**Product**
An outdoor, wheeled police patrol robot with a camera head, for squares, parks and station forecourts.

**Who needs it and why**
City police forces want a visible presence between foot patrols. It must see, light up, talk to people and call an officer over 5G.

**Volume and cost**
- 60 a year
- At most EUR 25,000 each for parts and assembly

**Getting about**
- Passes gates 950 mm wide and turns round on a path 1.6 m wide
- At most 1.8 m tall and 240 kg, for the vans that bring it
- 1.4 m/s on the flat; ramps of 10 degrees; kerbs of 40 mm
- 8 hours' patrol on a charge, from the forces' 48 V, 15 A chargers

**Seeing**
- A constant view all round
- Zoom and thermal cameras at least 1.3 m up, which follow a person round without ever unwinding
- Half a turn within 3 s; from 25 degrees down to 80 degrees up

**Public use**
- Stops before it touches a person ahead
- Latching emergency stop to ISO 13850
- Takes 200 N from someone leaning on its shoulder, 200 N sideways on the head and 1,000 N on a bumper
- Works in rain and wheel spray, and at 35 °C in the shade

**Service**
- One person can push a dead robot aside
- The battery comes out with the robot on its wheels

**Maker**
A sheet-metal shop with a small machining cell. There is no money for moulds or press tools, and its mill takes nothing longer than 400 mm.

---

**Turning where there is no room**

The path of 1.6 m settles the running gear. With steered front wheels, a 510 mm wheelbase and a 674 mm track, an inner wheel at 45 degrees puts the outer front wheel on a circle of about 2.6 m. Two driven wheels with castors do turn on the spot, but a 200 mm castor at a 40 mm kerb needs a push of 80/60 = 1.33 times its load. Two castors with half the weight would ask about 1,370 N, and two driven tyres grip with only 0.8 × 1,030 = 820 N. So I drive all four wheels and skid-steer. The widest corners are those of the bumpers, 372 mm out and 595 mm ahead, so the robot sweeps a circle of 1.40 m.

Skidding sets the torque. I plan on 210 kg, or 515 N a wheel. At a friction of 0.8 the drive force in a turn is 0.8 × 515 × 255/423 = 249 N, and on a tyre of 205 mm radius that is 51 N m. A track wider than the wheelbase keeps this down. A 10 degree ramp asks only 18 N m, and a 40 mm kerb 515 N × 122 mm = 63 N m. A 600 W servo motor on a 40:1 planetary wheel gearbox gives 68 N m rated and 170 N m peak, and 75 rpm makes 1.6 m/s. The gearbox carries the wheel on its own bearings. The sideways force of 328 N at the ground loads them with 67 N m, against 250 N m allowed. Eight M6 screws clamp the hub by friction: 8 × 9 kN × 0.15 × 25 mm = 270 N m.

**Suspension without machining the chassis**

Four rigid wheels would lift one off at every kerb taken askew, so each corner gets a swing arm of 10 mm steel plate, 216 mm from pivot to axle, with a coil-over damper. The front arms lead and the rear arms trail, so that drive and brake torque work against the shift of load. The wheel moves 26 mm up and 15 mm down. The spring has 22.3 N/mm and is set by 18 mm, which gives 401 N. I expect about 350 N of sprung weight a corner, so the body will ride some 2 mm high.

The arms' pivots must be parallel, but the welded chassis is far too long for the mill. I therefore bore both pivots of a side in one aluminium block, 156 mm long, in one set-up, and dowel and screw it into the finished chassis. Each arm turns on a 30 mm steel pin in two plain bushes. I estimate 160 N m of bending at the pin's collar, which is 61 MPa.

The chassis itself is a folded 3 mm steel strip between two 5 mm side plates, welded and powder-coated. The battery, 48 V and 60 Ah, weighs 31 kg and lies low on runners. It slides out through the rear door, and so does the tray above it with the motor drivers. The bumper beams are 30 mm square tube. 1,000 N in the middle, between arms 458 mm apart, gives 115 N m and about 82 MPa at the screw holes. At the beam's very end, 139 mm beyond an arm, it leaves 124 N m at the hole for the edge's lead, or about 92 MPa.

**Tower: frame inside, skin outside**

I could let the body's skin carry the head, but it needs a large hatch at the back and a slot for the lidar in front. Instead four posts of 25 mm aluminium tube stand on the chassis lid and carry the neck. A push of 200 N on the head gives each post 50 N × 569 mm = 28 N m at most, or about 23 MPa. An equipment panel braces the front pair.

The cost limit decides the skin. A set of moulds at, say, EUR 60,000 would add EUR 1,000 to each robot of the first year, and there is no money for moulds anyway. So deck, tower and pods are flat facets of 2 mm aluminium sheet, laser-cut, folded and welded. Steel of that thickness would weigh almost three times as much, high up. Camera ring, head base, fork, lamp bezels and the pockets for lidar and depth camera have shapes that no fold can give, and are printed in nylon powder. The large nylon pockets are bonded with 1.5 mm foam tape, on which they can grow against the aluminium.

**A head that never unwinds**

Six fixed cameras, 60 degrees apart, give the view all round. Above them a fork pans and a capsule tilts. Cable loops would limit the pan, so power and Ethernet pass through a slip ring in a hollow spindle. A NEMA 17 stepper drives the spindle by a toothed belt at 4:1, at 80 degrees a second and 0.9 N m rated. I allow 0.3 N m for the greased seal, still to be measured. The two spindle bearings sit only 18 mm apart, so a 200 N push just below the tilt axis puts 1.65 kN on the upper one, and at the very top of the head 2.6 kN. That is about all that a 6805 bearing holds standing still.

The tilt axis passes 4 mm from the capsule's centre of gravity, which asks 0.06 N m. A NEMA 14 stepper with a 60:16 belt is rated at 0.45 N m there. The range is 30 degrees down to 90 up, with a pin in a groove as stop 3 degrees beyond. The capsule is milled from aluminium, because it is the heat sink for 10.5 W. At an estimated 2 K/W it stands 21 K above the air.

**Stopping, and keeping water out**

The stop button, the bumpers' switching edges and the lidar's protective field go to a safety controller, which opens two contactors in series, the drivers' safe torque off and the brakes' supply. Up to 0.25 m/s it does so at once. From a higher speed the drivers first brake the robot evenly, and it cuts them off when they have slowed it to 0.25 m/s, sooner if the encoders show that they don't slow it, and after 0.8 s at the latest. The edges protect only up to 0.25 m/s, if the robot stops within their give. That is to be worked out: slipping brakes, as under ramp, take 0.25²/(2 × 1.3) = 24 mm downhill plus the delay, so the creep there may have to be slower. Above that speed ahead, the lidar guards a field of 1 m, and I reckon on stopping in about 0.5 m. Astern, the robot may only creep.

I seal the tower but drain the chassis, since its motors, drivers and battery are sealed themselves. A 25 mm coaming rings the deck's opening. Slit rubber curtains close the gear motors' windows. Motor leads get slack at the arms, and the tray's cables have loops that let it slide out.

**Building it**

The chassis is welded, tapped and coated; then come pivot blocks, corners, front bumper, tray, battery, rear bumper and wheels. The lid brings the tower frame with its electronics, and the drives can be tested with the wheels raised, once a test box stands in for the stop and reset buttons and the lidar. Deck and tower are fitted out on the bench and lowered over the frame. Shoulders, roof and head follow, and the hatch closes last.

**Against the brief**

- Gate of 950 mm: met, 829 mm over the tyres.
- Path of 1.6 m: met for size, 1.40 m. Between walls, a lidar field as wide as the bumper may reach only √(800² − 372²) − 595 = 113 mm ahead of it in a turn; whether that is enough is to be worked out, as under stopping.
- Height and mass: met, 1.60 m of 1.8 and an estimated 210 kg of 240, to be weighed.
- Speed: met, 1.6 m/s against 1.4.
- Ramp: met for torque, 18 N m against 68 rated. An emergency stop from 1.6 m/s within 0.5 m takes 2.6 m/s², and downhill about 2.4 m/s² would start to tip it if the centre of gravity is as high as 0.6 m. So the controller must keep it to 1 m/s downhill, and the drivers brake it before the spring brakes drop: 1²/(2 × 0.5) = 1.0 m/s², which takes 0.75 s down to 0.25 m/s. Wheels that lock at that speed can lift the centre of gravity by 3 mm, and it would tip at 17 mm; to be tested. If power fails or the drivers don't slow it, the spring brakes still drop at once, at up to 1 m/s. Wheels that lock there could lift the centre of gravity by 51 mm and tip it. So the motors' brakes must slip at 0.8 N m: 4 × 40 × 0.8/0.205 = 624 N holds the 358 N of the ramp, and slows the robot by only 1.3 m/s²; to be tested.
- Kerb: met for torque, 63 N m against 68 rated and 170 peak; wet kerbs to be tested.
- 8 hours: the battery allows 360 W on average. Equipment and lamps take about 165 W and level driving about 85 W; to be tested with turns.
- Charger: met, 4 hours at 15 A.
- View all round: met only if each ring camera sees over 60 degrees, still to be specified.
- Head: met. Half a turn takes about 2.3 s of 3, the tilt range is covered, and the cameras never sink below 1.48 m, against 1.3.
- Light, speech and 5G: lamps, speaker, microphone, call button and router are in the model; reach and loudness are to be tested.
- Bumper load: met, 92 MPa in the beam at worst against a yield of 235. Shoulder and head: the robot doesn't tip, at 200 N × 1.6 m = 320 N m against 2,060 N × 337 mm = 694 N m, and the posts hold, at 23 MPa against about 65 beside a weld. The lid under them is to be worked out; sheet, nylon and the upper pan bearing are to be tested. That bearing has no margin, so the pair must sit further apart.
- Stopping ahead of a person: missed up to 0.25 m/s, where the lidar's field shrinks to the robot's outline and the edges stop it by touch. Missed at any speed for a small child or someone lying down, who stays under the lidar's plane at 0.8 m. Only the ultrasonic sensors and the depth camera, which aren't safety devices, look there before the bumper touches. To be tested for everyone else above 0.25 m/s. A second safety lidar must go in low at the front, with a safety controller that has an input to spare for it, and both lidars must keep a field ahead of the bumper at every speed. Its height and the field's length at a creep have to be worked out, so that neither ramps nor walls beside a narrow path trip it, and it adds to the cost.
- ISO 13850: to be assessed. The performance level is to be worked out, and the button still lacks its yellow background.
- Rain and 35 °C: to be tested, with sun on the capsule.
- Pushing a dead robot: a handle frees all four brakes; the effort is to be tested. It sits behind the rear door's six screws, so that no passer-by can pull it, and that costs time.
- Battery: met, 270 mm wide in an opening of 274. The door's two lowest screws lie behind the bumper and need a short key.
- EUR 25,000: not costed; a priced parts list must precede release. Folded sheet, printed nylon, stock steppers and four like corners serve it.

Two weaknesses remain. In a turn the loaded diagonal needs an estimated 73 N m, over the rating for those seconds. And an arm tops out at about 75 N m and bottoms at about 145 N m, so at peak torque the suspension is solid. Both stay open: the motors' heating and the shocks through the solid arms must be worked out.

The model that follows doesn't yet have the second lidar, the safety controller with an input for it and the fields ahead of the bumper at every speed, which I ask for under stopping, nor the slipping brakes and the speed limit downhill that I ask for under ramp, nor pan bearings set further apart, nor the stop button's yellow background. All of them hold up its release: they must be built in and tested, and the braking downhill must be tested too, before the robot patrols among people.

design.py (build123d, millimetres) builds the pieces and their assembly, and ends with product, the parts list, where each made piece names the folder of its shop programs. Its other words: bodies: what moves as one, the first standing still; joins: how the copies of a body hold; joints: a tree, each at 0 in the pose drawn; stops: copies that meet at the end of a range; loops: pins that close a linkage; couples: gears, screws, belts and cables; rolls: how it runs on the floor; springs: their two ends; cables: drawn only; order: each copy with the way it comes from, and how far; show: about six seconds of the product at work; along: threaded on before the wire is fixed; bends: pressed aside as the other moves; yearly: how many are made in a year; spec: the ratings, loads, sizes and flows of such a product; drives: what moves each axis; tools: tool points with their payload. Part 1 of 6:

FILE: design.py
"""Four-wheel police patrol robot: skid-steered chassis on swing arms, faceted tower, camera ring and pan-tilt head."""

import math

from build123d import *


X, Y, Z = Vector(1, 0, 0), Vector(0, 1, 0), Vector(0, 0, 1)
CUT = Mode.SUBTRACT
SIDES = (1, -1)
CLEAR = {2: 2.4, 3: 3.4, 4: 4.5, 5: 5.5, 6: 6.6, 8: 9, 10: 11}  # ISO 273 clearance holes
PITCH = {2: 0.4, 3: 0.5, 4: 0.7, 5: 0.8, 6: 1, 8: 1.25, 10: 1.5}
CORE = {3: 2.5, 4: 3.3, 5: 4.2, 6: 5, 8: 6.8, 10: 8.5}  # tap drills
PILOT = {2.9: 2.3, 3.5: 2.8, 4.2: 3.3}  # pilot holes for tapping screws in nylon
CLINCH = {3: (4.2, 6.3, 1.5), 4: (5.4, 7.9, 2), 5: (6.4, 8.7, 2), 6: (8.7, 11, 4)}  # self-clinching nuts: hole, body, height
SEAM = 0.2  # each edge of a welded seam stands back this far
TAPE_T = 1.5  # foam tape, on which a nylon pocket can grow against the aluminium shell

# Wheels and suspension
TYRE_D, TYRE_W, RIM_D, RIM_W, TREAD_BLOCKS = 410, 155, 203, 124, 26
AXLE_Z, AXLE_Y, WHEEL_X = TYRE_D / 2, 255, 337
CORNERS = [(sx, sy) for sy in (-1, 1) for sx in SIDES]
# The front arms lead and the rear arms trail, from low pivots amidships: drive and brake torque then work against the load's shift, and a turn on the spot doesn't roll the body.
ARM_X, ARM_T, ARM_L, ARM_DROP, ARM_LUG = 234, 10, 215, 25, 68  # swing arm: inner face, thickness, pivot to axle along and up, axle to damper
PIVOT_Y, PIVOT_Z = AXLE_Y - ARM_L, AXLE_Z - ARM_DROP
PIVOT_D, BUSH_D, BUSH_L, BUSH_RIM, BUSH_FLANGE, PIVOT_FLOAT = 30, 34, 26, 42, 2, 0.2
PIN_COLLAR, PIN_STUB, PIN_PROUD, PIN_TAP = 46, 40, 9, 20  # the pin's stub stands out of the arm for a 7 mm fillet weld; the collar takes a 4 mm one
BLOCK_L, BLOCK_Z, BLOCK_W, BLOCK_TAP, BLOCK_DOWEL, BLOCK_EDGE = 156, (-30, 40), 70, 22, (6, 20), 0.5  # pivot block, about the height of its bores
BLOCK_SCREWS, BLOCK_DOWELS = [(k * 68, z) for k in (-1, 0, 1) for z in (-20, 30)], [(s * 20, 31) for s in SIDES]
BUMP, DROOP = 7, 4  # swing of an arm in degrees: 26 up and 15 down at the wheel
DAMPER_X, DAMPER_L, EYE_W, EYE_D, EYE_PLAY, STUD_D, STUD_STUB = 195, 190, 16, 12, 1, 22, 18
EYE_BUSH_D, EYE_WASHER = 20, (24, 8.4, 2)  # an elastic bush in each of the damper's eyes lets its stud lean, and an ISO 7093 washer keeps the eye on it
CYLINDER_L, BUMP_RUBBER = 104, (26, 11, 28)  # the damper from its upper eye to its rod seal, and the rubber that takes the last 8 mm of bump
EYE_Z = AXLE_Z + ARM_LUG
SPRING_SEAT, SPRING_L, SPRING_D, SPRING_WIRE, SPRING_COILS, SPRING_FREE = 40, 115, 46, 6, 9, 133
GEAR_X, GEAR_D, GEAR_L, GEAR_FLANGE, GEAR_FLANGE_T, GEAR_CIRCLE, GEAR_RATIO = ARM_X + ARM_T, 80, 44, 112, 10, 96, 40  # planetary wheel gearbox
OUTPUT_X, OUTPUT_D, OUTPUT_CIRCLE, OUTPUT_TAP = 337, 63, 50, 12  # its output flange, after ISO 9409-1 size 50
MOTOR_X, MOTOR_W, MOTOR_L, MOTOR_CIRCLE, BRAKE_L, ENCODER_L = GEAR_X - GEAR_L, 60, 96, 70, 34, 18  # 60 mm frame servo motor
MOTOR_PLUG, MOTOR_LEVER = MOTOR_L - 14, MOTOR_L + 22  # its plug and its brake's release lever, from the flange
PAN_BEARING, TILT_BEARING = (25, 37, 7, 28.8), (15, 24, 5, 17.9)  # 6805, 6802: bore, outside, width, inner ring
HUB_L, HUB_D, HUB_FACE, HUB_T, HUB_SPIGOT, BOLT_CIRCLE, DISC_T = 29, 124, 20, 12, 70, 100, 4
HUB_PILOT, HUB_WEB, HUB_BORE, HUB_WELL = 4, 10, 30, 62  # depth of the hub's pilot, its web, and the well for its screws
HUB_X = OUTPUT_X - HUB_PILOT
STUD_RELIEF, CAP_GROOVE = (6.2, 2), (HUB_SPIGOT - 1, 2)  # grooves: diameter and width

# Chassis
SIDE_X, SIDE_T, TUB_T, RAIL_Z, RAIL_W, RAIL_SCREW_X = 226, 5, 3, 588, 34, 200
TUB = [(-485, 458), (-485, 320), (-452, 180), (-400, 142), (360, 142), (415, 200), (415, RAIL_Z)]  # front wall to rear wall, as (y, z)
FRONT_Y, BELLY_Z, REAR_Y, RAIL_Y = TUB[0][0], TUB[3][1], TUB[-1][0], (-238, 405)
FLOOR_Z, INNER_X = BELLY_Z + TUB_T, SIDE_X - SIDE_T
LID_SCREW_Y, TOWER_SCREW_Y, DECK_SCREW_Y, BOND = (-220, 110, 300), (-70, 50, 170), 380, (-135, -175)
LID_T, BONNET_L, TUB_LIP, LID_OPENING, LID_DRAINS = 5, 250, 32, (140, 90, 35), [(s * 163, -138) for s in SIDES]  # chassis lid
WALL_Y, WALL_H = BLOCK_L / 2 + 5, 76  # pivot walls
LAMP_BOX, LAMP_BOX_X, LAMP_BOX_Z, HEADLAMP = (118, 101, 33), 189, 383, (72, 62)
PLATE_SCREWS = [(s * x, z) for s in SIDES for x, z in ((72, 302), (72, 222), (150, 302))]  # the screws in the chin
FRONT_PANEL, FRONT_PANEL_Z = (240, 104), 390
BUMPER_L, BUMPER_Y, BUMPER_Z, BEAM, EDGE_H, EDGE_DEPTH, EDGE_SCREW_X = 744, -548, 215, 30, 35, 32, (-300, 0, 300)
BUMPER_T, BUMPER_BOLTS = 6, [(-455, 312), (-425, 268)]
TOW_D, TOW_EYE = 24, (-490, 255)  # towing and lifting eye in each bumper arm
REAR_BUMPER_Y = 490  # the same bumper, turned round, guards the rear tyres
BUMPER_SHIFT = -BUMPER_Y - REAR_BUMPER_Y
REAR_BOLTS = [(-y - BUMPER_SHIFT, z) for y, z in BUMPER_BOLTS]
BATTERY, BATTERY_Y, BATTERY_Z, BATTERY_LUG = (270, 530, 170), 80, 275, 4  # the battery slides out at the rear, over the motors
TERMINALS, TERMINAL_DROP = {"plus": 100, "minus": 40, "data": -40, "charge": -100}, 45  # the battery's sockets
TERMINAL_D, TERMINAL_Z, TERMINAL_TAP = 22, BATTERY_Z + BATTERY[2] - TERMINAL_DROP, 14
FUSE_W, FUSE_L, FUSE_H, FUSE_SEAT = 34, 70, 30, 10  # the main fuse, on the plus terminal
BELLY_PLATE, BELLY_Y, BELLY_OPENING, DRAIN_D, DRAIN_Y = (296, 276), -240, (240, 220), 12, (0, 330)
BELLY_SCREWS = [(s * 134, k * 110) for s in SIDES for k in (-1, 0, 1)]
TRAY, TRAY_Y, TRAY_Z, TRAY_T = (270, 480), 165, 457, 6  # the power tray slides out above the battery
LEDGE, LEDGE_T, LEDGE_L, LEDGE_HOLE, LEDGE_Y = 30, 5, 2 * INNER_X, 18, (-192, BATTERY_Y + BATTERY[1] / 2)  # angles across the chassis
RUNNER_X, RUNNER_L, RUNNER_HOLES = BATTERY[0] / 2 + 2 + LEDGE_T, REAR_Y - TUB_T - LEDGE_Y[0], (280, 190)  # the angles on which both slide
RUNNER_Y = LEDGE_Y[0] + RUNNER_L / 2
TRAY_SCREWS = [(s * (RUNNER_X - LEDGE_HOLE), RUNNER_Y + y) for y in RUNNER_HOLES for s in SIDES]
BATTERY_BOLTS = [(s * 70, BATTERY_Z - LEDGE_T - LEDGE_HOLE) for s in SIDES]
DOOR, DOOR_Z, DOOR_LAP, GASKET_SET = (314, 366), 393, 20, 1.7  # rear door, and what is left of a 2 mm gasket under a cover
WINDOW_Y, WINDOW_R, CURTAIN_LAP, CURTAIN_SLIT, CURTAIN_FRAME_T = 58, 24, 18, 0.6, 1.5  # gear motor's window and its splash curtain
CURTAIN_SCREWS = [(67, -30), (67, 70), (10, 119), (-67, 75), (-67, -30)]
SOCKET_X, SOCKET_Z, SOCKET_D, SOCKET_L, SOCKET_SCREWS = 186, 340, 30, 38, 50  # isolator and charging socket in the rear wall
RELEASE_Z, RELEASE_D, RELEASE_L, RELEASE_PULL, REAR_LEDGE = 245, 24, 60, 25, 50  # the brakes' hand release sits in the rear ledge's deep leg, behind the screwed door
TUBE_WALL, TUBE_R, BEAM_L, EDGE_LEAD_X, EDGE_LEAD_Z, EDGE_LEAD_D, SIDE_PORT = 2, 3, BUMPER_L - 8, 180, BUMPER_Z + 13, 10, (0, 512)

# Deck
SKIN = 2
DECK_Z, DECK_X, NOSE_Y, NOSE_X, NOSE_Z, SKIRT_Z = RAIL_Z + LID_T + SKIN, 375, -520, 248, 543, 464
DECK_OPENING, OPENING_Y, COAMING_SET, COAMING_H = (350, 340), 15, 5, 25  # opening for the tower frame, and the upstand round it
CORNER_Y, CREASE_Y, CREASE_X, HAUNCH_X = -400, -124, 228, 360
TAIL_Y, TAIL_X, TAIL_CORNER_Y = 435, 260, 325
DECK_TAPER = (DECK_X - HAUNCH_X) / (TAIL_CORNER_Y - CORNER_Y)
CREASE_END_X = DECK_X - (CREASE_Y - CORNER_Y) * DECK_TAPER
BROW_Y = CREASE_Y - (CREASE_END_X - CREASE_X) * (CORNER_Y - NOSE_Y) / (DECK_X - NOSE_X)
NOTCH_TOP, NOTCH_FOOT, NOTCH_Z, NOTCH_DEPTH, NOSE_SLOT = 75, 95, 520, 37, (86, 12)
NOSE_LAP_X, NOSE_LAP_Z = NOTCH_FOOT + 18, NOTCH_Z + 14  # the nose pocket's bonding flange
SONAR_X, SONAR_Z, SONAR_D, SONAR_HOLE = 207, 509, 24, 20
SIDE_SONAR_Y, REAR_SONAR_X, DEPTH_SCREWS, DEPTH_EAR = (-265, 205), 240, [(s * 57, 0) for s in SIDES], 10
MARKER, MARKER_Z, MARKER_SCREWS = (104, 34), 514, 64

# Tower
RAKE = math.tan(math.radians(21.5))
PROW_Y, PROW_Z, PROW_X, CORE_X, CHEEK, BOX_X, BOX_CHAMFER = -263, 1152, 74, 147, 160, 226, 85
BOX_Z, SEAM_Z, ROOF_Z = 993, 1074, 1170
BACK_Y, ROOF_Y, NAPE_Z, FLANK_LIP, FLANK_FOOT = 215, 150, 1100, 24, 40
FOOT_Z, FOOT_Y, BACK_FOOT = DECK_Z + GASKET_SET, (-200, 195), 19  # the shell's feet stand on a gasket
RESET_X = -60  # the reset button, beside the stop button
TOWER_WASHER, TIE_WASHER = (15, 5.3, 2), (10, 5.3, 1)  # DIN 7349 and ISO 7089
FOOT_HOLE, ACCESS_D, TIE, TIE_T, TIE_X, TIE_HOLE, TIE_SCREW_Y = 8, 18, 30, 3, 132, 7, (-75, 0, 75)  # the shell's wide screw holes, and its ties to the frame
WAIST_Z, WAIST_REACH, SLOT_Z = (740, 939), 0.97, (786, 820)
WAIST_SCREWS = [(0.14, 928), (0.91, 928), (0.14, 752)]  # share of the cheek's width, height
SPEAKER_Z, GRILLE, GRILLE_PITCH, MIC_Z, BUTTON_Z, BUTTON_HOLE = 1036, (25, 21), 4.6, 998, 968, 22.3
HATCH, HATCH_Z, HATCH_LAP, STOP_Z, FAN, FAN_T, FAN_SCREWS, FAN_X, FAN_Z = (340, 360), 800, 24, 1030, 80, 25, 71.5, 75, -85
POST, POST_X, POST_Y, HEAD_PLATE_T, PANEL_T, PANEL_Z = 25, 100, (-70, 110), 6, 6, (620, 1120)  # tower frame
PANEL_Y = POST_Y[0] - POST / 2
VENT_D, VENT_Z, PANEL_SLOTS = 4, 30, (845, 1092)
LIDAR_Y, LIDAR_D, LIDAR_SCREWS, SHELF_Z, SHELF_T = -335, 58, 44, 744, 3
SLOT_REACH, POCKET_Z, COLLAR_D, COLLAR_H = 0.9, (770, 839), 72, 8  # the slot's end as a share of the cheek

# Pods
WALL = 3
HIP_Z, HIP_TOP, HIP_SET, HIP_X, HIP_FLAT_X, HIP_JOINT_Y = (670, 770), 783, 32, 333, 197, -150
HIP_TAIL_X, HIP_TAIL_Y, HIP_RETURN = 302, 205, 26
HIP_SCREWS = [(175, 748), (205, 748), (190, 692)]  # x and z on the flank's chamfer
HIP_BACKING, HIP_BACKING_T = ((156, 217), (660, 790)), 5  # x and z of the plate behind them
HIP_TAIL_SCREWS = [(y, z) for y in (-105, 160) for z in (HIP_Z[0] + 16, HIP_TOP - 16)]
HIP_MID_Y, HIP_MID_Z = (HIP_JOINT_Y + HIP_TAIL_Y) / 2, (HIP_Z[0] + HIP_TOP) / 2
CHEQUER_T, DISPLAY, DISPLAY_SCREWS = 1.5, (320, 84, 12), 260
POD_ROWS = [(-92, 318, 1002, 1096), (140, 338, 1002, 1120), (286, 338, 1045, 1120)]  # shoulder pod: y, outer x, underside, top
POD_CHAMFER, POD_RIM, POD_RECESS, BEZEL_T = 14, 7, 5, 4
POD_SCREWS, POD_PORT = [(-40, 1058), (70, 1058), (175, 1058), (-40, 1024), (140, 1024)], (20, 1040)
POD_DRAIN_D, POD_DRAIN = 8, (270, 20)  # in the flat of the floor, outboard of the tower
LAMP_X, STROBE, STROBE_Z, FLOOD, FLOOD_Z, LAMP_EARS, BEZEL_SCREW_X = 234, (104, 14), 1063, (124, 22), 1029, 140, (205, 265)
DOME_X, DOME_Y, DOME_D, DOME_H, DOME_CIRCLE = 243, 211, 145, 28, 60

# Neck, ring and head
HEAD_Y = 20
NECK_D, NECK_FOOT, NECK_H, NECK_BORE, NECK_CIRCLE, NECK_TOP_CIRCLE = 158, 120, 77, 60, 90, 145
RING_Z, RING_H, RING_R, LOBE_R, LOBE_W, LENS_Z, LENS_D = ROOF_Z + NECK_H, 96, 122, 132, 60, 52, 30
RING_FLOOR, RING_PAD, RING_LID_D, RING_LID_T, PILLAR_CIRCLE, CAMERA_FOOT = 3.5, 6, 208, 5, 192, 87
BASE_Z, BASE_H, BASE_D, BASE_END_D, BASE_CIRCLE = RING_Z + RING_H, 84, 197, 162, 144
PAN_DECK_Z, PAN_DECK_T, PAN_CENTRES, PAN_HOUSING_D, PAN_HOUSING_L, PAN_CIRCLE = 1386, 4, 50.3, 56, 28, 47
PAN_TAP, NECK_TAP, NECK_FLOOR, NECK_DOWEL = 8, 12, 14, 6
UPSTAND, WELL_DRAIN_D, WELL_DRAINS = 6, 4, (30, 150, 210, 330)  # the rim of the head base's well, and its drains
SLIDE_SCREWS, SLIDE_TRAVEL, PAN_SEAL_W = [(s * 27, 7) for s in SIDES], 2.4, 8  # belt setting
PAN_DECK_SCREWS = [(s * 34, t * 42) for s in SIDES for t in SIDES]
SPINDLE_Z, SPINDLE_FLANGE, SPINDLE_FLANGE_T, SPINDLE_BORE, SPINDLE_CIRCLE, PAN_SEAL_D = 1416, 60, 12, 14, 42, 72
FORK_PLATE_D, FORK_PLATE_T, FORK_SCREWS = 120, 4, [(s * 30, t * 43) for s in SIDES for t in SIDES]
FORK_Z, FORK_R, FORK_GAP, TILT_Z, BALL_R, BALL_X, FACE_Y, SPLIT_Y = 1428, 68, 42, 1533, 67, 41, -45, -18
CAP_SCREW, CAP_PEG, CAP_SEAT, FORK_SEAT, HOME_R = (50, 30), (50, -30), 8, -69.5, 45
TILT_RANGE, STOP_OVERRUN, STOP_R, STOP_PIN, TILT_SEAL = (-30, 90), 3, 40, (4, 12), (46, 38, FORK_GAP - BALL_X)  # tilt stop and face seals
HEAD_PLUG, HEAD_PLUG_X, ARM_PLUG, ENCODER, ZOOM_L, THERMAL_L, COUPLING_L = (12, 30, 9), -32, (20, -35), (38, 38, 12), 48, 34, 6
TILT_MOTOR_Z, TILT_MOTOR_X, TILT_BELT_X, TRUNNION_X, TRUNNION_SCREWS = 1439, 44, 54.5, 34, 13.5
BRACKET_SCREWS, BRACKET_W, BRACKET_H = [(30, s * 25.5) for s in SIDES], 64, 50
TILT_CLAMPS, TILT_LIFT, TILT_SINK = [(s * 25.5, 13) for s in SIDES], 4.5, 1  # the tilt slide's screws, about the motor's axis, and its travel up and down
KEY_HOLE, KEY_SEAT = 7, 62.5  # the plugged holes in the fork through which they are tightened
ZOOM_Z, ZOOM_D, THERMAL_Z, THERMAL_D, LAMP_EYES, LAMP_EYE_D = 26, 43, -26, 28, [(22, -2), (-22, -2)], 17
FACE_SCREWS = [(s * 33, z) for s in SIDES for z in (43, -35)]
CAMERA_SCREWS = [(19, ZOOM_Z + 19), (-19, ZOOM_Z - 19), (12, THERMAL_Z + 12), (-12, THERMAL_Z - 12)]
LENS_RIMS, RIM_H, LAMP_HOLE, FACE_SEAT, FACE_TAP = [(ZOOM_D + 4, ZOOM_Z), (THERMAL_D + 10, THERMAL_Z)], 2, LAMP_EYE_D + 0.2, 15, 12
CAMERA_PLATE, ENCODER_Y, ENCODER_Z, ENCODER_TAP, HEAT_PAD, TRUNNION_HOLE = (75, 104, 12), 52, -4, 6, (40, 22, 1.3), 17.6
ENCODER_SCREWS = [(s * 14, s * 14) for s in SIDES]
# Pockets in the capsule's halves: width, lowest and highest z, corner radius, y of the floor
BACK_POCKETS = [(54, -58, 58, 20, 22), (54, -50.5, 50.5, 9, SPLIT_Y + ZOOM_L + 1), (2 * (BALL_X - WALL), -28, 36, 9, SPLIT_Y + ZOOM_L + 1), (54, -42, 22, 20, 46), (48, -28, 20, 9, ENCODER_Y)]
FACE_POCKETS = [(CAMERA_PLATE[0] + 0.6, -CAMERA_PLATE[1] / 2 - 0.3, CAMERA_PLATE[1] / 2 + 0.3, CAMERA_PLATE[2], SPLIT_Y - SKIN), (54, -44, 49, 7, -27)]
PAN_TEETH, TILT_TEETH, BELT_W = (80, 20), (60, 16), 6  # GT2 belt drives
NEMA17, NEMA14 = (42, 40, 31), (35, 36, 26)  # stepper frames: width, length, hole spacing
BOARD_T, SPACER_L, LAMP_BOARD, HEAD_BOARD, HEAD_BOARD_Y, BOARD_INSET = 1.6, 8, (110, 80), (96, 62), -36, 4.5
LAMP_PLUGS = {"red": (-37.5, 30), "blue": (-22.5, 30), "flood": (-7.5, 30), "headlamps": (7.5, 30), "markers": (22.5, 30), "displays": (37.5, 30), "supply": (-36, -28), "link": (-12, -30), "head": (36.75, -14)}
HEAD_PLUGS = {"supply": (-24.75, 24), "pan": (-8, 24), "tilt": (9, 24), "homes": (25.5, 24)}

# Bought electronics: length, width, height, sockets
TRAY_UNITS = {"Motor driver": (160, 96, 42, 10), "Converter": (120, 76, 44, 3), "Contactor": (62, 50, 44, 4), "Branch fuse": (70, 34, 30, 3), "Brake resistor": (150, 50, 24, 2)}
LID_UNITS = {"Vehicle controller": (130, 80, 34, 14), "Safety relay": (170, 50, 34, 18)}
PANEL_UNITS = {"Computer": (140, 130, 52, 10), "Network switch": (140, 76, 30, 12), "Router": (120, 84, 28, 3), "Position receiver": (100, 66, 26, 3), "Fuse block": (130, 50, 30, 8)}
UNITS = {**TRAY_UNITS, **LID_UNITS, **PANEL_UNITS}
CABLE_BUSH = (7, 9, 12)  # bore, outside and flange
EAR, EAR_T, SOCKET_H, GLAND_D, GLAND_L = 14, 3, 8, 8, 6
GROMMETS = {"Beam grommet": (EDGE_LEAD_D, TUBE_WALL), "Chin grommet": (14, TUB_T), "Wall grommet": (14, SKIN), "Lid grommet": (20, LID_T), "Port grommet": (24, 2 * SKIN), "Lamp grommet": (7, SKIN)}  # hole and wall


def at(point, z=Z, x=None):
    """A place whose z axis points the given way."""
    z = Vector(z).normalized()
    return Location(Plane(Vector(point), x_dir=Vector(x) if x is not None else (X if abs(z.X) < 0.99 else Y) - z * z.dot(X if abs(z.X) < 0.99 else Y), z_dir=z))


def circle_of(diameter, count, start=45):
    return [(diameter / 2 * math.cos(a), diameter / 2 * math.sin(a)) for a in (math.radians(start + k * 360 / count) for k in range(count))]


def square_of(x, y=None):
    return [(s * x / 2, t * (y or x) / 2) for s, t in ((1, 1), (-1, 1), (-1, -1), (1, -1))]


def level(points, z):
    return [(x, y, z) for x, y in points]


def across(points):
    """The same points on the other side of the centre plane."""
    return [(-p[0], *tuple(p)[1:]) for p in map(tuple, points)]


def block(x, y, z, mode=Mode.ADD):
    """A box between three pairs of limits."""
    with Locations(Vector(sum(x) / 2, sum(y) / 2, sum(z) / 2)):
        Box(*(abs(b - a) for a, b in (x, y, z)), mode=mode)


def boss(diameter, points, way, length, mode=Mode.ADD):
    """Round bosses that start at the points and run the given way."""
    with Locations(*[at(p, way) for p in points]):
        Cylinder(diameter / 2, length, align=(Align.CENTER, Align.CENTER, Align.MIN), mode=mode)


def drill(diameter, points, way, depth):
    boss(diameter, points, way, depth, CUT)


def tap(size, points, way, depth):
    """Blind tapped holes, drilled three pitches deeper than their thread."""
    core, bottom = CORE[size], depth + 3 * PITCH[size]
    drill(size, points, way, depth)
    drill(core, points, way, bottom)
    with Locations(*[at(Vector(p) + Vector(way) * bottom, way) for p in points]):
        Cone(core / 2, 0, 0.3 * core, align=(Align.CENTER, Align.CENTER, Align.MIN), mode=CUT)


def countersink(size, points, way, depth):
    """Holes for ISO 10642 screws."""
    with Locations(*[at(p, -Vector(way)) for p in points]):
        CounterSinkHole(CLEAR[size] / 2, 1.12 * size + 0.1, depth, 90)


def outline(points, plane=Plane.XY, radius=0):
    """A sketch of one polygon, with its corners rounded."""
    with BuildSketch(plane) as sketch:
        Polygon(*(points if sum(a[0] * b[1] - a[1] * b[0] for a, b in sides(points)) > 0 else points[::-1]), align=None)
        if radius:
            fillet(sketch.vertices(), radius)
    return sketch.sketch


def spin(profile, mode=Mode.ADD):
    """Revolves a profile of (diameter, z) about the z axis."""
    revolve(outline([(d / 2, z) for d, z in profile], Plane.XZ), Axis.Z, mode=mode)


def stadium(size, place, depth, mode=Mode.ADD):
    with BuildSketch(Plane(place)) as sketch:
        SlotOverall(*size)
    extrude(sketch.sketch, depth, mode=mode)


def sides(points):
    return list(zip(points, points[1:] + points[:1]))


def inset(points, by):
    """An anticlockwise polygon moved inward."""
    corners = [Vector(*p) for p in points]
    inward = [Z.cross(b - a).normalized() for a, b in sides(corners)]
    return [tuple(p + (m + n) * (by / (1 + m.dot(n))))[:2] for p, m, n in zip(corners, inward[-1:] + inward, inward)]


def flat(points):
    return Face(Wire.make_polygon([Vector(p) for p in points]))


def facing(facet):
    return sum((Vector(a).cross(Vector(b)) for a, b in sides(facet)), Vector()).normalized()


def common(facet, other):
    """The stretches of edge that two facets share: start, end, and whether both run the same way."""
    for a, b in sides(facet):
        way = (b - a).normalized()
        for c, d in sides(other):
            low, high = sorted((p - a).dot(way) for p in (c, d))
            low, high = max(low, 0), min(high, (b - a).length)
            if high - low > 1 and all((p - a).cross(way).length < 0.01 for p in (c, d)):
                yield a + way * low, a + way * high, (d - c).dot(way) > 0


def fold(facets, thickness, out, meets=(), hung={}):
    """A folded sheet from the facets of its outer skin; out is the way that the first one faces.

    Each further facet is a flange on the first earlier facet that it borders (or the one in hung), bent at a radius of one thickness.
    Other shared edges, and edges shared with the facets in meets, are open corner seams for the welder.
    """
    t, count = thickness, len(facets)
    facets = [[Vector(p) for p in f] for f in [*facets, *meets]]
    if facing(facets[0]).dot(Vector(out)) < 0:
        facets[0].reverse()
    bends, trims = [], [[] for _ in facets]
    for j in range(1, len(facets)):
        edges = [(i, *edge) for i in sorted(range(min(j, count)), key=lambda i: i != hung.get(j)) for edge in common(facets[i], facets[j])]
        if edges and edges[0][3]:
            facets[j].reverse()
        for k, (i, a, b, _) in enumerate(edges):
            way, normal, beyond = (b - a).normalized(), facing(facets[i]), facing(facets[j])
            half, convex = math.tan(math.radians(normal.get_angle(beyond)) / 2), beyond.dot(normal.cross(way)) < 0
            bent = j < count and (k == 0 or any((p - a).cross(way).length + (q - a).cross(way).length < 0.02 for _, _, p, q, _, _ in bends))
            back = (t + t * convex) * half if bent else t * half * convex + (SEAM if j < count else 0.02)
            trims[i].append((a, b, back, bent))
            trims[j].append((b, a, back, bent))
            if bent:
                bends.append((i, j, a, b, back, convex))
    faces = []
    for facet, edges in zip(facets[:count], trims):
        face, normal = flat(facet), facing(facet)
        for a, b, back, bent in edges:
            way = (b - a).normalized()
            inward, ends = normal.cross(way), []
            for end, on in ((a, -way), (b, way)):
                runs_on = flat(facet).is_inside(end + on * t + inward * 0.01, 1e-4)
                ends.append(end + on * (t * bent if runs_on else 2 * back + t))
                if runs_on and bent:  # bend relief
                    face -= flat([end - inward, end + on * t - inward, end + on * t + inward * (back + t), end + inward * (back + t)])
            face -= flat([ends[0] - inward * 0.01, ends[1] - inward * 0.01, ends[1] + inward * back, ends[0] + inward * back])
        faces.append(max(face.faces(), key=lambda f: f.area))
    solids = [Solid.extrude(face, facing(facet) * -t) for face, facet in zip(faces, facets)]
    for i, j, a, b, back, convex in bends:
        way, normal, beyond = (b - a).normalized(), facing(facets[i]), facing(facets[j])
        start, low, high = a + normal.cross(way) * back, 0, (b - a).length
        cornered = [sum(min((end - p).length, (end - q).length) < 0.01 for _, _, p, q, _, _ in bends) > 1 for end in (a, b)]
        for face, point in ((faces[i], start), (faces[j], a - beyond.cross(way) * back)):
            spans = [sorted((Vector(v) - point).dot(way) for v in e.vertices()) for e in face.edges() if all((Vector(v) - point).cross(way).length < 1e-3 for v in e.vertices())]
            span = max(spans, key=lambda s: min(s[1], high) - max(s[0], low))
            low, high = max(low, span[0]), min(high, span[1])
        low, high = low + cornered[0] * t / 2, high - cornered[1] * t / 2
        section = flat([start + way * s - normal * depth for s, depth in ((low, 0), (high, 0), (high, t), (low, t))])
        solids.append(Solid.revolve(section, normal.get_angle(beyond), Axis(start + normal * (-2 * t if convex else t), normal.cross(beyond))))
    return solids[0].fuse(*solids[1:], tol=1e-4).solid()


def prow_y(z):
    """The raked front of the tower at a height."""
    return PROW_Y - (PROW_Z - z) * RAKE


def cheek(share, z, side=1):
    """A point on the tower's cheek, from its front edge (0) to its rear edge (1)."""
    return Vector(side * (PROW_X + share * (CORE_X - PROW_X)), prow_y(z) + share * CHEEK, z)


def chamfer_point(x, z, side=1):
    """A point on the front chamfer of a side box."""
    return Vector(side * x, prow_y(z) + CHEEK + BOX_CHAMFER * (x - CORE_X) / (BOX_X - CORE_X), z)


def on_deck(share):
    """The height at which an edge of the cheek meets the deck's front slope."""
    rise = (DECK_Z - NOSE_Z) / (BROW_Y - NOSE_Y)
    return (NOSE_Z + (prow_y(0) + share * CHEEK - NOSE_Y) * rise) / (1 - RAKE * rise) + 1.3


def sided(vector, side):
    return Vector(side * vector.X, vector.Y, vector.Z)


def chest(z, x=0):
    return Vector(x, prow_y(z), z)


def chin(x, z):
    """A point on the chassis' raked front, under the lamp boxes."""
    (y0, z0), (y1, z1) = TUB[1:3]
    return Vector(x, y0 + (y1 - y0) * (z - z0) / (z1 - z0), z)


CHEST_OUT = Vector(0, -1, RAKE).normalized()
CHEEK_OUT = facing([cheek(0, 0), cheek(1, 0), cheek(1, 100)])
CHAMFER_OUT = facing([chamfer_point(CORE_X, 0), chamfer_point(BOX_X, 0), chamfer_point(BOX_X, 100)])
CHIN_OUT = X.cross(chin(0, 100) - chin(0, 0)).normalized()
MARKERS = [at((s * (x0 + x1) / 2, (y0 + y1) / 2, MARKER_Z), (s * abs(y1 - y0), math.copysign(x1 - x0, y0), 0), (s * (x1 - x0), y1 - y0, 0))
           for x0, y0, x1, y1 in ((NOSE_X, NOSE_Y, DECK_X, CORNER_Y), (TAIL_X, TAIL_Y, HAUNCH_X, TAIL_CORNER_Y)) for s in SIDES]
SONARS = [at((s * SONAR_X, NOSE_Y, SONAR_Z), -Y) for s in SIDES] + [at((s * (DECK_X - (y - CORNER_Y) * DECK_TAPER), y, SONAR_Z), (s, DECK_TAPER, 0)) for y in SIDE_SONAR_Y for s in SIDES]
SONARS += [at((s * REAR_SONAR_X, TAIL_Y, SONAR_Z), Y) for s in SIDES]
NOTCH_SLOPE = Vector(0, NOTCH_DEPTH, SKIRT_Z - NOTCH_Z)
NOSE_WINDOW = at(Vector(0, NOSE_Y, NOTCH_Z) + NOTCH_SLOPE * 0.42, NOTCH_SLOPE.cross(X))
BONNET_CREST, BONNET_SLOPE = Vector(0, RAIL_Y[0] - 13, RAIL_Z + LID_T), Vector(0, FRONT_Y - RAIL_Y[0] + 10, TUB[0][1] - RAIL_Z).normalized()
BONNET = at(BONNET_CREST + BONNET_SLOPE * (BONNET_L - 80), BONNET_SLOPE.cross(X))
HATCH_SCREWS = [(s * (HATCH[0] - HATCH_LAP) / 2, k * (HATCH[1] - HATCH_LAP) / 2) for s in SIDES for k in (-1, 0, 1)]
DOOR_SEAT, DOOR_SCREWS = at((0, REAR_Y, DOOR_Z), -Y), [(s * (DOOR[0] - DOOR_LAP) / 2, k * (DOOR[1] - DOOR_LAP) / 2) for s in SIDES for k in (-1, 0, 1)]
FRONT_SEAT, FRONT_SCREWS = at((0, FRONT_Y, FRONT_PANEL_Z), -Y), square_of(*(size - DOOR_LAP for size in FRONT_PANEL))
WALL_SOCKETS = [at((s * SOCKET_X, REAR_Y, SOCKET_Z), Y, Z) for s in SIDES]
FLANGE_SCREWS, RELEASE_SEAT = [(s * SOCKET_SCREWS / 2, 0) for s in SIDES], at((0, LEDGE_Y[1], RELEASE_Z), Y)
REAR_PORT = Vector(-EDGE_LEAD_X, REAR_Y, EDGE_LEAD_Z)
ENCODER_SEAT = at((0, ENCODER_Y, ENCODER_Z), -Y)
NECK_DOWELS = circle_of(NECK_CIRCLE, 2, 0)
SHELF_SCREWS = [(s * 45, SHELF_Z + z) for s in SIDES for z in (30, 80)]
UNIT_SEATS = {
    "Motor driver": [at((s * 55, 255, TRAY_Z + TRAY_T), Z, Y) for s in SIDES],
    "Converter": [at((0, 50, TRAY_Z + TRAY_T))],
    "Contactor": [at((s * 50, 125, TRAY_Z + TRAY_T)) for s in SIDES],
    "Branch fuse": [at((0, 380, TRAY_Z + TRAY_T))],
    "Brake resistor": [at((0, -35, TRAY_Z + TRAY_T))],
    "Vehicle controller": [at((0, 138, RAIL_Z + LID_T))],
    "Safety relay": [at((-143, 20, RAIL_Z + LID_T), Z, Y)],
    "Fuse block": [at((0, PANEL_Y, 796), Y)],
    "Computer": [at((0, PANEL_Y, 695), Y)],
    "Network switch": [at((0, PANEL_Y, 1040), Y)],
    "Router": [at((0, PANEL_Y - PANEL_T, 985), -Y)],
    "Position receiver": [at((0, PANEL_Y - PANEL_T, 890), -Y)]}
LAMP_BOARD_SEAT = at((0, PANEL_Y + SPACER_L, 915), Y)
HEAD_BOARD_SEAT = at((0, HEAD_Y + HEAD_BOARD_Y, BASE_Z - RING_LID_T - SPACER_L), -Z)


def unit_holes(name):
    length, width, _, _ = UNITS[name]
    return square_of(length + EAR, width - 20) if width > 90 else [(s * (length + EAR) / 2, 0) for s in SIDES]


def unit_sockets(name):
    length, _, height, count = UNITS[name]
    rows = (10, -10) if length / count < 20 else (0,)
    row = count // len(rows)
    return [((k - (row - 1) / 2) * length / row, y, height) for y in rows for k in range(row)]


def board_holes(size):
    return square_of(size[0] - 2 * BOARD_INSET, size[1] - 2 * BOARD_INSET)


def spots(place, points, z=0):
    """Where points of a piece lie once it is in its place."""
    return [(place * Pos(p[0], p[1], z)).position for p in points]


def pointing(place):
    return Plane(place).z_dir


# ---------------------------------------------------------------- deck and tower


def make_deck():
    """The white deck: a flat top, three front slopes and a skirt all round, welded at the corners."""
    top = [(CREASE_X, BROW_Y, DECK_Z), (CREASE_END_X, CREASE_Y, DECK_Z), (HAUNCH_X, TAIL_CORNER_Y, DECK_Z), (TAIL_X, TAIL_Y, DECK_Z)]
    nose, corner = (NOSE_X, NOSE_Y, NOSE_Z), (DECK_X, CORNER_Y, NOSE_Z)
    foot = lambda *points: [(x, y, SKIRT_Z) for x, y, _ in points]
    notch = [(NOTCH_TOP, NOSE_Y, NOTCH_Z), (NOTCH_FOOT, NOSE_Y, SKIRT_Z), *foot(nose), nose]
    right = [[top[0], nose, corner, top[1]], [nose, corner, *foot(corner, nose)], [top[1], top[2], *foot(top[2], corner), corner], [top[2], top[3], *foot(top[3], top[2])]]
    facets = [top + across(top)[::-1], [top[0], nose, *across([nose, top[0]])], notch + across(notch)[::-1],
              [top[3], *foot(top[3]), *across([*foot(top[3]), top[3]])], *right, *map(across, right)]
    with BuildPart() as part:
        add(fold(facets, SKIN, Z))
        extrude(outline(square_of(*DECK_OPENING), Plane((0, OPENING_Y, DECK_Z)), 20), -SKIN, mode=CUT)
        block((-DOOR[0] / 2 - 8, DOOR[0] / 2 + 8), (TAIL_Y - SKIN, TAIL_Y), (SKIRT_Z, DOOR_Z + DOOR[1] / 2 + 3), CUT)  # way for the rear door
        drill(CLEAR[6], [(s * RAIL_SCREW_X, y, DECK_Z) for s in SIDES for y in (*TOWER_SCREW_Y, DECK_SCREW_Y)], -Z, SKIN)
        drill(CLEAR[4], [(*BOND, DECK_Z)], -Z, SKIN)  # for the bonding screw
        for place in SONARS:
            drill(SONAR_HOLE, [place.position], -pointing(place), SKIN)
        for place in MARKERS:
            drill(CLEAR[4], spots(place, [(s * MARKER_SCREWS / 2, 0) for s in SIDES]), -pointing(place), SKIN)
            drill(10, [place.position], -pointing(place), SKIN)
    return part.part


def make_coaming():
    """Half of the upstand round the deck's opening, welded tight to the deck; what seeps into the tower runs past it and out under the prow"""
    x, y = (size / 2 + COAMING_SET for size in DECK_OPENING)
    wall = lambda a, b: [(*a, 0), (*b, 0), (*b, COAMING_H), (*a, COAMING_H)]
    with BuildPart() as part:
        add(fold([wall((x, -y), (x, y)), *(wall((x, s * y), (SEAM, s * y)) for s in SIDES)], SKIN, X))
    return part.part


def make_tower_gasket():
    """A rubber U under the flanks and the back panel, which also seals the tower's six screws"""
    front = chamfer_point(BOX_X, FOOT_Z).Y + SKIN
    half = [(BOX_X, BACK_Y), (BOX_X, front), (BOX_X - FLANK_FOOT, front), (BOX_X - FLANK_FOOT, BACK_Y - BACK_FOOT)]
    with BuildPart() as part:
        extrude(outline(half + across(half)[::-1], radius=2), SKIN)
        drill(CLEAR[5], [(s * RAIL_SCREW_X, y, 0) for s in SIDES for y in TOWER_SCREW_Y], Z, SKIN)
    return part.part


def notch_room(grow):
    """The recess in the deck's nose, grown by a wall."""
    front = [(NOTCH_TOP + grow, NOTCH_Z + 1.6 * grow), (NOTCH_FOOT + 1.5 * grow, SKIRT_Z)]
    with BuildPart() as room:
        extrude(outline(front + across(front)[::-1], Plane.XZ.offset(-NOSE_Y)), -2 * NOTCH_DEPTH)
        split(bisect_by=Plane(NOSE_WINDOW).offset(-grow))
    return room.part


def make_nose_pocket():
    """The sloping recess in the nose, with the depth camera's slot."""
    front = NOSE_Y + SKIN + TAPE_T
    with BuildPart() as part:
        add(notch_room(WALL))
        block((-NOSE_LAP_X, NOSE_LAP_X), (front, front + WALL), (SKIRT_Z, NOSE_LAP_Z))  # bonding flange
        block((-NOSE_X, NOSE_X), (NOSE_Y - 10, front), (SKIRT_Z, NOSE_Z), CUT)
        add(notch_room(0), mode=CUT)
        stadium(NOSE_SLOT, NOSE_WINDOW, -WALL, CUT)
        boss(8, spots(NOSE_WINDOW, DEPTH_SCREWS, -1), -pointing(NOSE_WINDOW), DEPTH_EAR - 1)
        drill(PILOT[2.9], spots(NOSE_WINDOW, DEPTH_SCREWS, -DEPTH_EAR), pointing(NOSE_WINDOW), 8.5)
    return part.part


def make_nose_tape():
    """Lies between the nose pocket's flange and the deck, round the recess"""
    half = [(NOTCH_TOP, NOTCH_Z), (NOTCH_FOOT, SKIRT_Z), (NOSE_LAP_X, SKIRT_Z), (NOSE_LAP_X, NOSE_LAP_Z)]
    with BuildPart() as part:
        extrude(outline(half + across(half)[::-1], Plane.XZ.offset(-NOSE_Y - SKIN)), TAPE_T, dir=Y)
    return part.part


def front_band(low, high, lift=0, reach=1, leg=None):
    """Facets of the tower's front and cheeks between two heights; a leg (share, z) reaches down at each end of the lidar slot."""
    shift = (CHEST_OUT + CHEEK_OUT) * (lift / (1 + CHEST_OUT.dot(CHEEK_OUT)))
    foot = [(leg[0], low[0]), leg, (reach, leg[1])] if leg else [(reach, low[1])]
    side = [cheek(share, z) + shift for share, z in ((0, low[0]), *foot, (reach, high), (0, high))]
    return [[side[0], side[-1], *across([side[-1], side[0]])], side, across(side)]


def upper_prow_facets():
    return front_band([SLOT_Z[1] + 2], SEAM_Z, leg=(SLOT_REACH, SLOT_Z[0] - 1.95))


def lower_prow_facets():
    return front_band((on_deck(0), on_deck(1)), SLOT_Z[0] - 2)


def flank_facets():
    foot, shoulder, neck = chamfer_point(BOX_X, FOOT_Z), chamfer_point(BOX_X, BOX_Z), cheek(1, BOX_Z)
    rear = lambda x, z: (x, BACK_Y - SKIN, z)
    return [[foot, rear(BOX_X, FOOT_Z), rear(BOX_X, BOX_Z), shoulder],
            [foot, shoulder, neck, cheek(1, on_deck(1)), chamfer_point(BOX_X - 20, DECK_Z + 1)],
            [shoulder, rear(BOX_X, BOX_Z), rear(CORE_X, BOX_Z), neck],
            [neck, rear(CORE_X, BOX_Z), rear(CORE_X, SEAM_Z), cheek(1, SEAM_Z)],
            [(x, y, FOOT_Z) for x, ends in ((BOX_X, FOOT_Y), (BOX_X - FLANK_FOOT, FOOT_Y[::-1])) for y in ends],
            [cheek(1, SEAM_Z), rear(CORE_X, SEAM_Z), rear(CORE_X - FLANK_LIP, SEAM_Z), cheek(1, SEAM_Z) - X * FLANK_LIP]]


def screw_holes(diameter, upper, out):
    """The holes for one waist plate's screws."""
    for side in SIDES:
        drill(diameter, [cheek(share, z, side) for share, z in WAIST_SCREWS if (z > SLOT_Z[1]) == upper], sided(CHEEK_OUT, side) * out, SKIN)


def make_upper_prow():
    """The tower's raked front and cheeks above the lidar slot, with speaker grille, microphone holes and call button."""
    grid = [(i * GRILLE_PITCH, j * GRILLE_PITCH) for i in range(-5, 6) for j in range(-4, 5)]
    with BuildPart() as part:
        add(fold(upper_prow_facets(), SKIN, CHEST_OUT, flank_facets()[1:4:2] + [across(f) for f in flank_facets()[1:4:2]]))
        drill(2, spots(at(chest(SPEAKER_Z), CHEST_OUT), [p for p in grid if math.hypot(p[0] / GRILLE[0], p[1] / GRILLE[1]) <= 1]), -CHEST_OUT, SKIN)
        drill(2, spots(at(chest(MIC_Z), CHEST_OUT), [(0, 0), *square_of(6)]), -CHEST_OUT, SKIN)
        drill(BUTTON_HOLE, [chest(BUTTON_Z)], -CHEST_OUT, SKIN)
        screw_holes(CLINCH[3][0], True, -1)
    return part.part


def make_lower_prow():
    """The tower's front from the deck up to the lidar slot."""
    with BuildPart() as part:
        add(fold(lower_prow_facets(), SKIN, CHEST_OUT, [flank_facets()[1], across(flank_facets()[1])]))
        screw_holes(CLINCH[3][0], False, -1)
    return part.part


def make_upper_waist_plate():
    """The navy plate above the lidar slot."""
    with BuildPart() as part:
        add(fold(front_band([SLOT_Z[1]], WAIST_Z[1], SKIN, WAIST_REACH, (0.89, SLOT_Z[0] + SEAM)), SKIN, CHEST_OUT))
        screw_holes(CLEAR[3], True, 1)
    return part.part


def make_lower_waist_plate():
    with BuildPart() as part:
        add(fold(front_band((WAIST_Z[0], WAIST_Z[0]), SLOT_Z[0], SKIN, WAIST_REACH), SKIN, CHEST_OUT))
        screw_holes(CLEAR[3], False, 1)
    return part.part


def make_left_flank():
    """The tower's side box and the wall above it, on the robot's own left; its top lip is screwed to the frame, which takes the shoulder's pull."""
    with BuildPart() as part:
        add(fold(flank_facets(), SKIN, X, [upper_prow_facets()[1], lower_prow_facets()[1]]))
        drill(FOOT_HOLE, [(RAIL_SCREW_X, y, FOOT_Z) for y in TOWER_SCREW_Y], Z, SKIN)
        drill(ACCESS_D, [(RAIL_SCREW_X, y, BOX_Z) for y in TOWER_SCREW_Y], -Z, SKIN)  # the driver's way to them, under the shoulder
        drill(TIE_HOLE, [(TIE_X, HEAD_Y + y, SEAM_Z) for y in TIE_SCREW_Y], -Z, SKIN)
        drill(CLEAR[5], [(CORE_X, y, z) for y, z in POD_SCREWS], -X, SKIN)
        drill(24, [(CORE_X, *POD_PORT)], -X, SKIN)
        drill(CLEAR[5], [(BOX_X, y, z) for y, z in HIP_TAIL_SCREWS], -X, SKIN)
        drill(14, [(BOX_X, HIP_MID_Y, HIP_MID_Z)], -X, SKIN)
        drill(CLEAR[4], [chamfer_point(x, z) for x, z in HIP_SCREWS], -CHAMFER_OUT, SKIN)
    return part.part


def mirrored(piece):
    with BuildPart() as part:
        add(piece)
        mirror(about=Plane.YZ, mode=Mode.REPLACE)
    return part.part


def make_right_flank():
    return mirrored(make_left_flank())


def make_back_panel():
    """The tower's back, with the service opening and a foot that presses the gasket; the corner welds close the bend reliefs"""
    half = level([(BOX_X, FOOT_Z), (BOX_X, BOX_Z), (CORE_X, BOX_Z), (CORE_X, SEAM_Z)], 0)
    foot = [(BOX_X - 4 * SKIN, FOOT_Z, z) for z in (0, BACK_FOOT)]
    with BuildPart() as part:
        add(fold([half + across(half)[::-1], foot + across(foot)[::-1]], SKIN, -Z))
        w, h = HATCH[0] / 2 - HATCH_LAP, HATCH[1] / 2 - HATCH_LAP
        extrude(outline([(-w, HATCH_Z - h), (w, HATCH_Z - h), (w, HATCH_Z + h), (-w, HATCH_Z + h)], radius=12), SKIN, mode=CUT)
        drill(CLINCH[4][0], [(x, HATCH_Z + y, 0) for x, y in HATCH_SCREWS], Z, SKIN)
        drill(BUTTON_HOLE, [(x, STOP_Z, 0) for x in (0, RESET_X)], Z, SKIN)
    return part.part

def make_hatch():
    """The service hatch: two fans below blow filtered air in, and it leaves above"""
    vents = [(s * FAN_X, y) for s in SIDES for y in (FAN_Z, -FAN_Z)]
    with BuildPart() as part:
        with BuildSketch():
            RectangleRounded(*HATCH, 14)
            with Locations(*vents), GridLocations(0, 10, 1, 6):
                SlotOverall(56, 5, mode=CUT)
        extrude(amount=SKIN)
        drill(CLEAR[4], level(HATCH_SCREWS + [(a + x, b + y) for a, b in vents for x, y in square_of(FAN_SCREWS)], 0), Z, SKIN)
    return part.part


def gasket(size, lap, screws, hole):
    """A flat rubber frame under a cover."""
    with BuildPart() as part:
        with BuildSketch():
            RectangleRounded(*size, 14)
            RectangleRounded(size[0] - 2 * lap, size[1] - 2 * lap, 12, mode=CUT)
        extrude(amount=SKIN)
        drill(hole, level(screws, 0), Z, SKIN)
    return part.part


def make_hatch_gasket():
    return gasket(HATCH, HATCH_LAP, HATCH_SCREWS, CLEAR[4])


def tower_room(wall, low, high, reach=None):
    """What lies a wall's thickness inside the tower's core between two heights: back to a share of the cheek, or to the back panel."""
    limits = [Plane(chest(0), z_dir=CHEST_OUT), *(Plane(cheek(0, 0, s), z_dir=sided(CHEEK_OUT, s)) for s in SIDES)]
    with BuildPart() as room:
        block((wall - CORE_X, CORE_X - wall), (prow_y(low) - 20, BACK_Y - wall), (low, high))
        for plane in limits + ([Plane(cheek(reach, 0), z_dir=-CHEST_OUT)] if reach else []):
            split(bisect_by=plane.offset(-wall), keep=Keep.BOTTOM)
        if wall > 0:
            fillet([edge for edge in room.edges() if edge.bounding_box().size.Z > 1], 3)
    return room.part


def make_roof_seal():
    """A sponge strip that laps the seam between shell and roof from inside, and stands on the flanks' lips."""
    with BuildPart() as part:
        add(tower_room(SKIN, SEAM_Z - 7, SEAM_Z + 12))
        add(tower_room(SKIN + 6, SEAM_Z - 8, SEAM_Z + 13), mode=CUT)
        for s in SIDES:
            block((s * (CORE_X - FLANK_LIP - 1), s * CORE_X), (cheek(1, SEAM_Z).Y - 3, BACK_Y), (SEAM_Z - 7, SEAM_Z), CUT)
    return part.part


def make_roof():
    """The tower's cap, clamped between frame and neck."""
    low = SEAM_Z + 1
    brow, temple, crown, nape = cheek(0, PROW_Z), cheek(1, ROOF_Z), (CORE_X, ROOF_Y, ROOF_Z), (CORE_X, BACK_Y, NAPE_Z)
    span = lambda a, b: [a, b, *across([b, a])]
    right = [[temple, crown, nape, (CORE_X, BACK_Y, low), cheek(1, low)], [brow, temple, cheek(1, low), cheek(0, low)]]
    facets = [span(temple, crown), right[0], across(right[0]), span(crown, nape), span(nape, (CORE_X, BACK_Y, low)), right[1], across(right[1]), span(brow, temple), span(cheek(0, low), brow)]
    with BuildPart() as part:
        add(fold(facets, SKIN, Z, hung={4: 3, 8: 7}))
        drill(NECK_BORE, [(0, HEAD_Y, ROOF_Z)], -Z, SKIN)
        drill(CLEAR[6], spots(Pos(0, HEAD_Y), circle_of(NECK_CIRCLE, 4) + NECK_DOWELS, ROOF_Z), -Z, SKIN)
    return part.part


# ---------------------------------------------------------------- pods


def hip_plan(z):
    """The plan of a hip pod's nose at a height: it wraps the cheek and the side box."""
    front = prow_y(z) + HIP_SET
    plan = [(92, front), (HIP_FLAT_X, front), (HIP_X, front + HIP_X - HIP_FLAT_X), (HIP_X, HIP_JOINT_Y - 32), (HIP_TAIL_X, HIP_JOINT_Y), (BOX_X, HIP_JOINT_Y)]
    return [Vector(x, y, z) for x, y in plan] + [chamfer_point(x, z) for x in (BOX_X, CORE_X + (HIP_SET + HIP_X - HIP_FLAT_X - CHEEK) * (BOX_X - CORE_X) / BOX_CHAMFER)]


def hip_rim():
    """The same corners on the nose's top, which is level in front and climbs to the tail."""
    crease = hip_plan(HIP_Z[1])
    rise = (HIP_TOP - HIP_Z[1]) / (HIP_JOINT_Y - crease[2].Y)
    return [hip_plan(HIP_Z[1] + max(0, p.Y - crease[2].Y) * rise / (1 - RAKE * rise * (k == 6)))[k] for k, p in enumerate(crease)]


def hip_facets():
    """The hood (top, ramp and outer walls) and the floor with the walls that lie against the tower."""
    top, foot = hip_rim(), hip_plan(HIP_Z[0])
    wall = lambda k: [top[k], top[(k + 1) % 8], foot[(k + 1) % 8], foot[k]]
    flange = [top[6] + (top[7] - top[6]) * 0.1, top[7], foot[7], foot[6] + (foot[7] - foot[6]) * 0.1]
    return [[top[k] for k in (0, 1, 2, 7)], [*top[2:6], top[6] + (top[6] - top[5]) * 0.4, flange[0], top[7]], *map(wall, range(4))], [foot, flange, wall(7)]


CHEQUER_CORNERS = hip_facets()[0][3][::-1]
CHEQUER_SEAT = at(sum(CHEQUER_CORNERS, Vector()) / 4, facing(CHEQUER_CORNERS), CHEQUER_CORNERS[1] - CHEQUER_CORNERS[0])
CHEQUER = [tuple(Plane(CHEQUER_SEAT).to_local_coords(p))[:2] for p in CHEQUER_CORNERS]
CHEQUER_SCREWS = inset(CHEQUER, 12)


def make_left_hip_nose():
    """The faceted front of a hip pod."""
    hood, floor = hip_facets()
    with BuildPart() as part:
        add(fold(hood, SKIN, Z, floor, hung={4: 1}))
        drill(CLINCH[3][0], spots(CHEQUER_SEAT, CHEQUER_SCREWS), -pointing(CHEQUER_SEAT), SKIN)
    return part.part


def make_right_hip_nose():
    return mirrored(make_left_hip_nose())


def make_left_hip_floor():
    """Closes a hip pod's nose from below and is screwed to the flank."""
    hood, floor = hip_facets()
    with BuildPart() as part:
        add(fold(floor, SKIN, -Z, hood))
        drill(CLINCH[4][0], [chamfer_point(x, z) for x, z in HIP_SCREWS], CHAMFER_OUT, SKIN)
    return part.part


def make_right_hip_floor():
    return mirrored(make_left_hip_floor())


BACKING_SEAT = at(chamfer_point(HIP_BACKING[0][0], HIP_BACKING[1][0]) - CHAMFER_OUT * SKIN, -CHAMFER_OUT)


def make_hip_backing():
    """Spreads the pull of a hip nose's screws over the flank's chamfer; turned over, it fits the other side"""
    (x0, x1), (z0, z1) = HIP_BACKING
    local = lambda points: [tuple(Plane(BACKING_SEAT).to_local_coords(chamfer_point(x, z)))[:2] for x, z in points]
    with BuildPart() as part:
        extrude(outline(local([(x0, z0), (x1, z0), (x1, z1), (x0, z1)]), radius=5), HIP_BACKING_T)
        drill(CLEAR[5], level(local(HIP_SCREWS), 0), Z, HIP_BACKING_T)
    return part.part


def make_chequer_plate():
    """The face plate of a hip pod; turned over, it fits the other side."""
    with BuildPart() as part:
        extrude(outline(inset(CHEQUER, 3), radius=2), CHEQUER_T)
        drill(CLEAR[3], level(CHEQUER_SCREWS, 0), Z, CHEQUER_T)
    return part.part


def make_hip_tail():
    """The long part of a hip pod: a channel with returns and a closed rear end, the same on both sides."""
    depth, y, z = HIP_TAIL_X - BOX_X, HIP_TAIL_Y - HIP_MID_Y - 0.5, HIP_TOP - HIP_MID_Z
    strip = lambda a, b: [(a[0], -y, a[1]), (a[0], y, a[1]), (b[0], y, b[1]), (b[0], -y, b[1])]
    facets = [strip((depth, -z), (depth, z)), *(strip((depth, s * z), (0, s * z)) for s in SIDES), *(strip((0, s * z), (0, s * (z - HIP_RETURN))) for s in SIDES),
              [(depth, y, -z), (depth, y, z), (5, y, z), (5, y, -z)]]
    with BuildPart() as part:
        add(fold(facets, SKIN, X))
        drill(CLINCH[5][0], [(0, a - HIP_MID_Y, b - HIP_MID_Z) for a, b in HIP_TAIL_SCREWS], X, SKIN)
        drill(CLEAR[4], [(depth, s * DISPLAY_SCREWS / 2, 0) for s in SIDES], -X, SKIN)
        drill(12, [(depth, 0, 0)], -X, SKIN)
    return part.part


def pod_corners(row):
    """A section of the shoulder pod, chamfered at its outer corners."""
    (y, outer, low, high), c = row, POD_CHAMFER
    return [(x, y, z) for x, z in ((CORE_X, low), (outer - c, low), (outer, low + c), (outer, high - c), (outer - c, high), (CORE_X, high))]
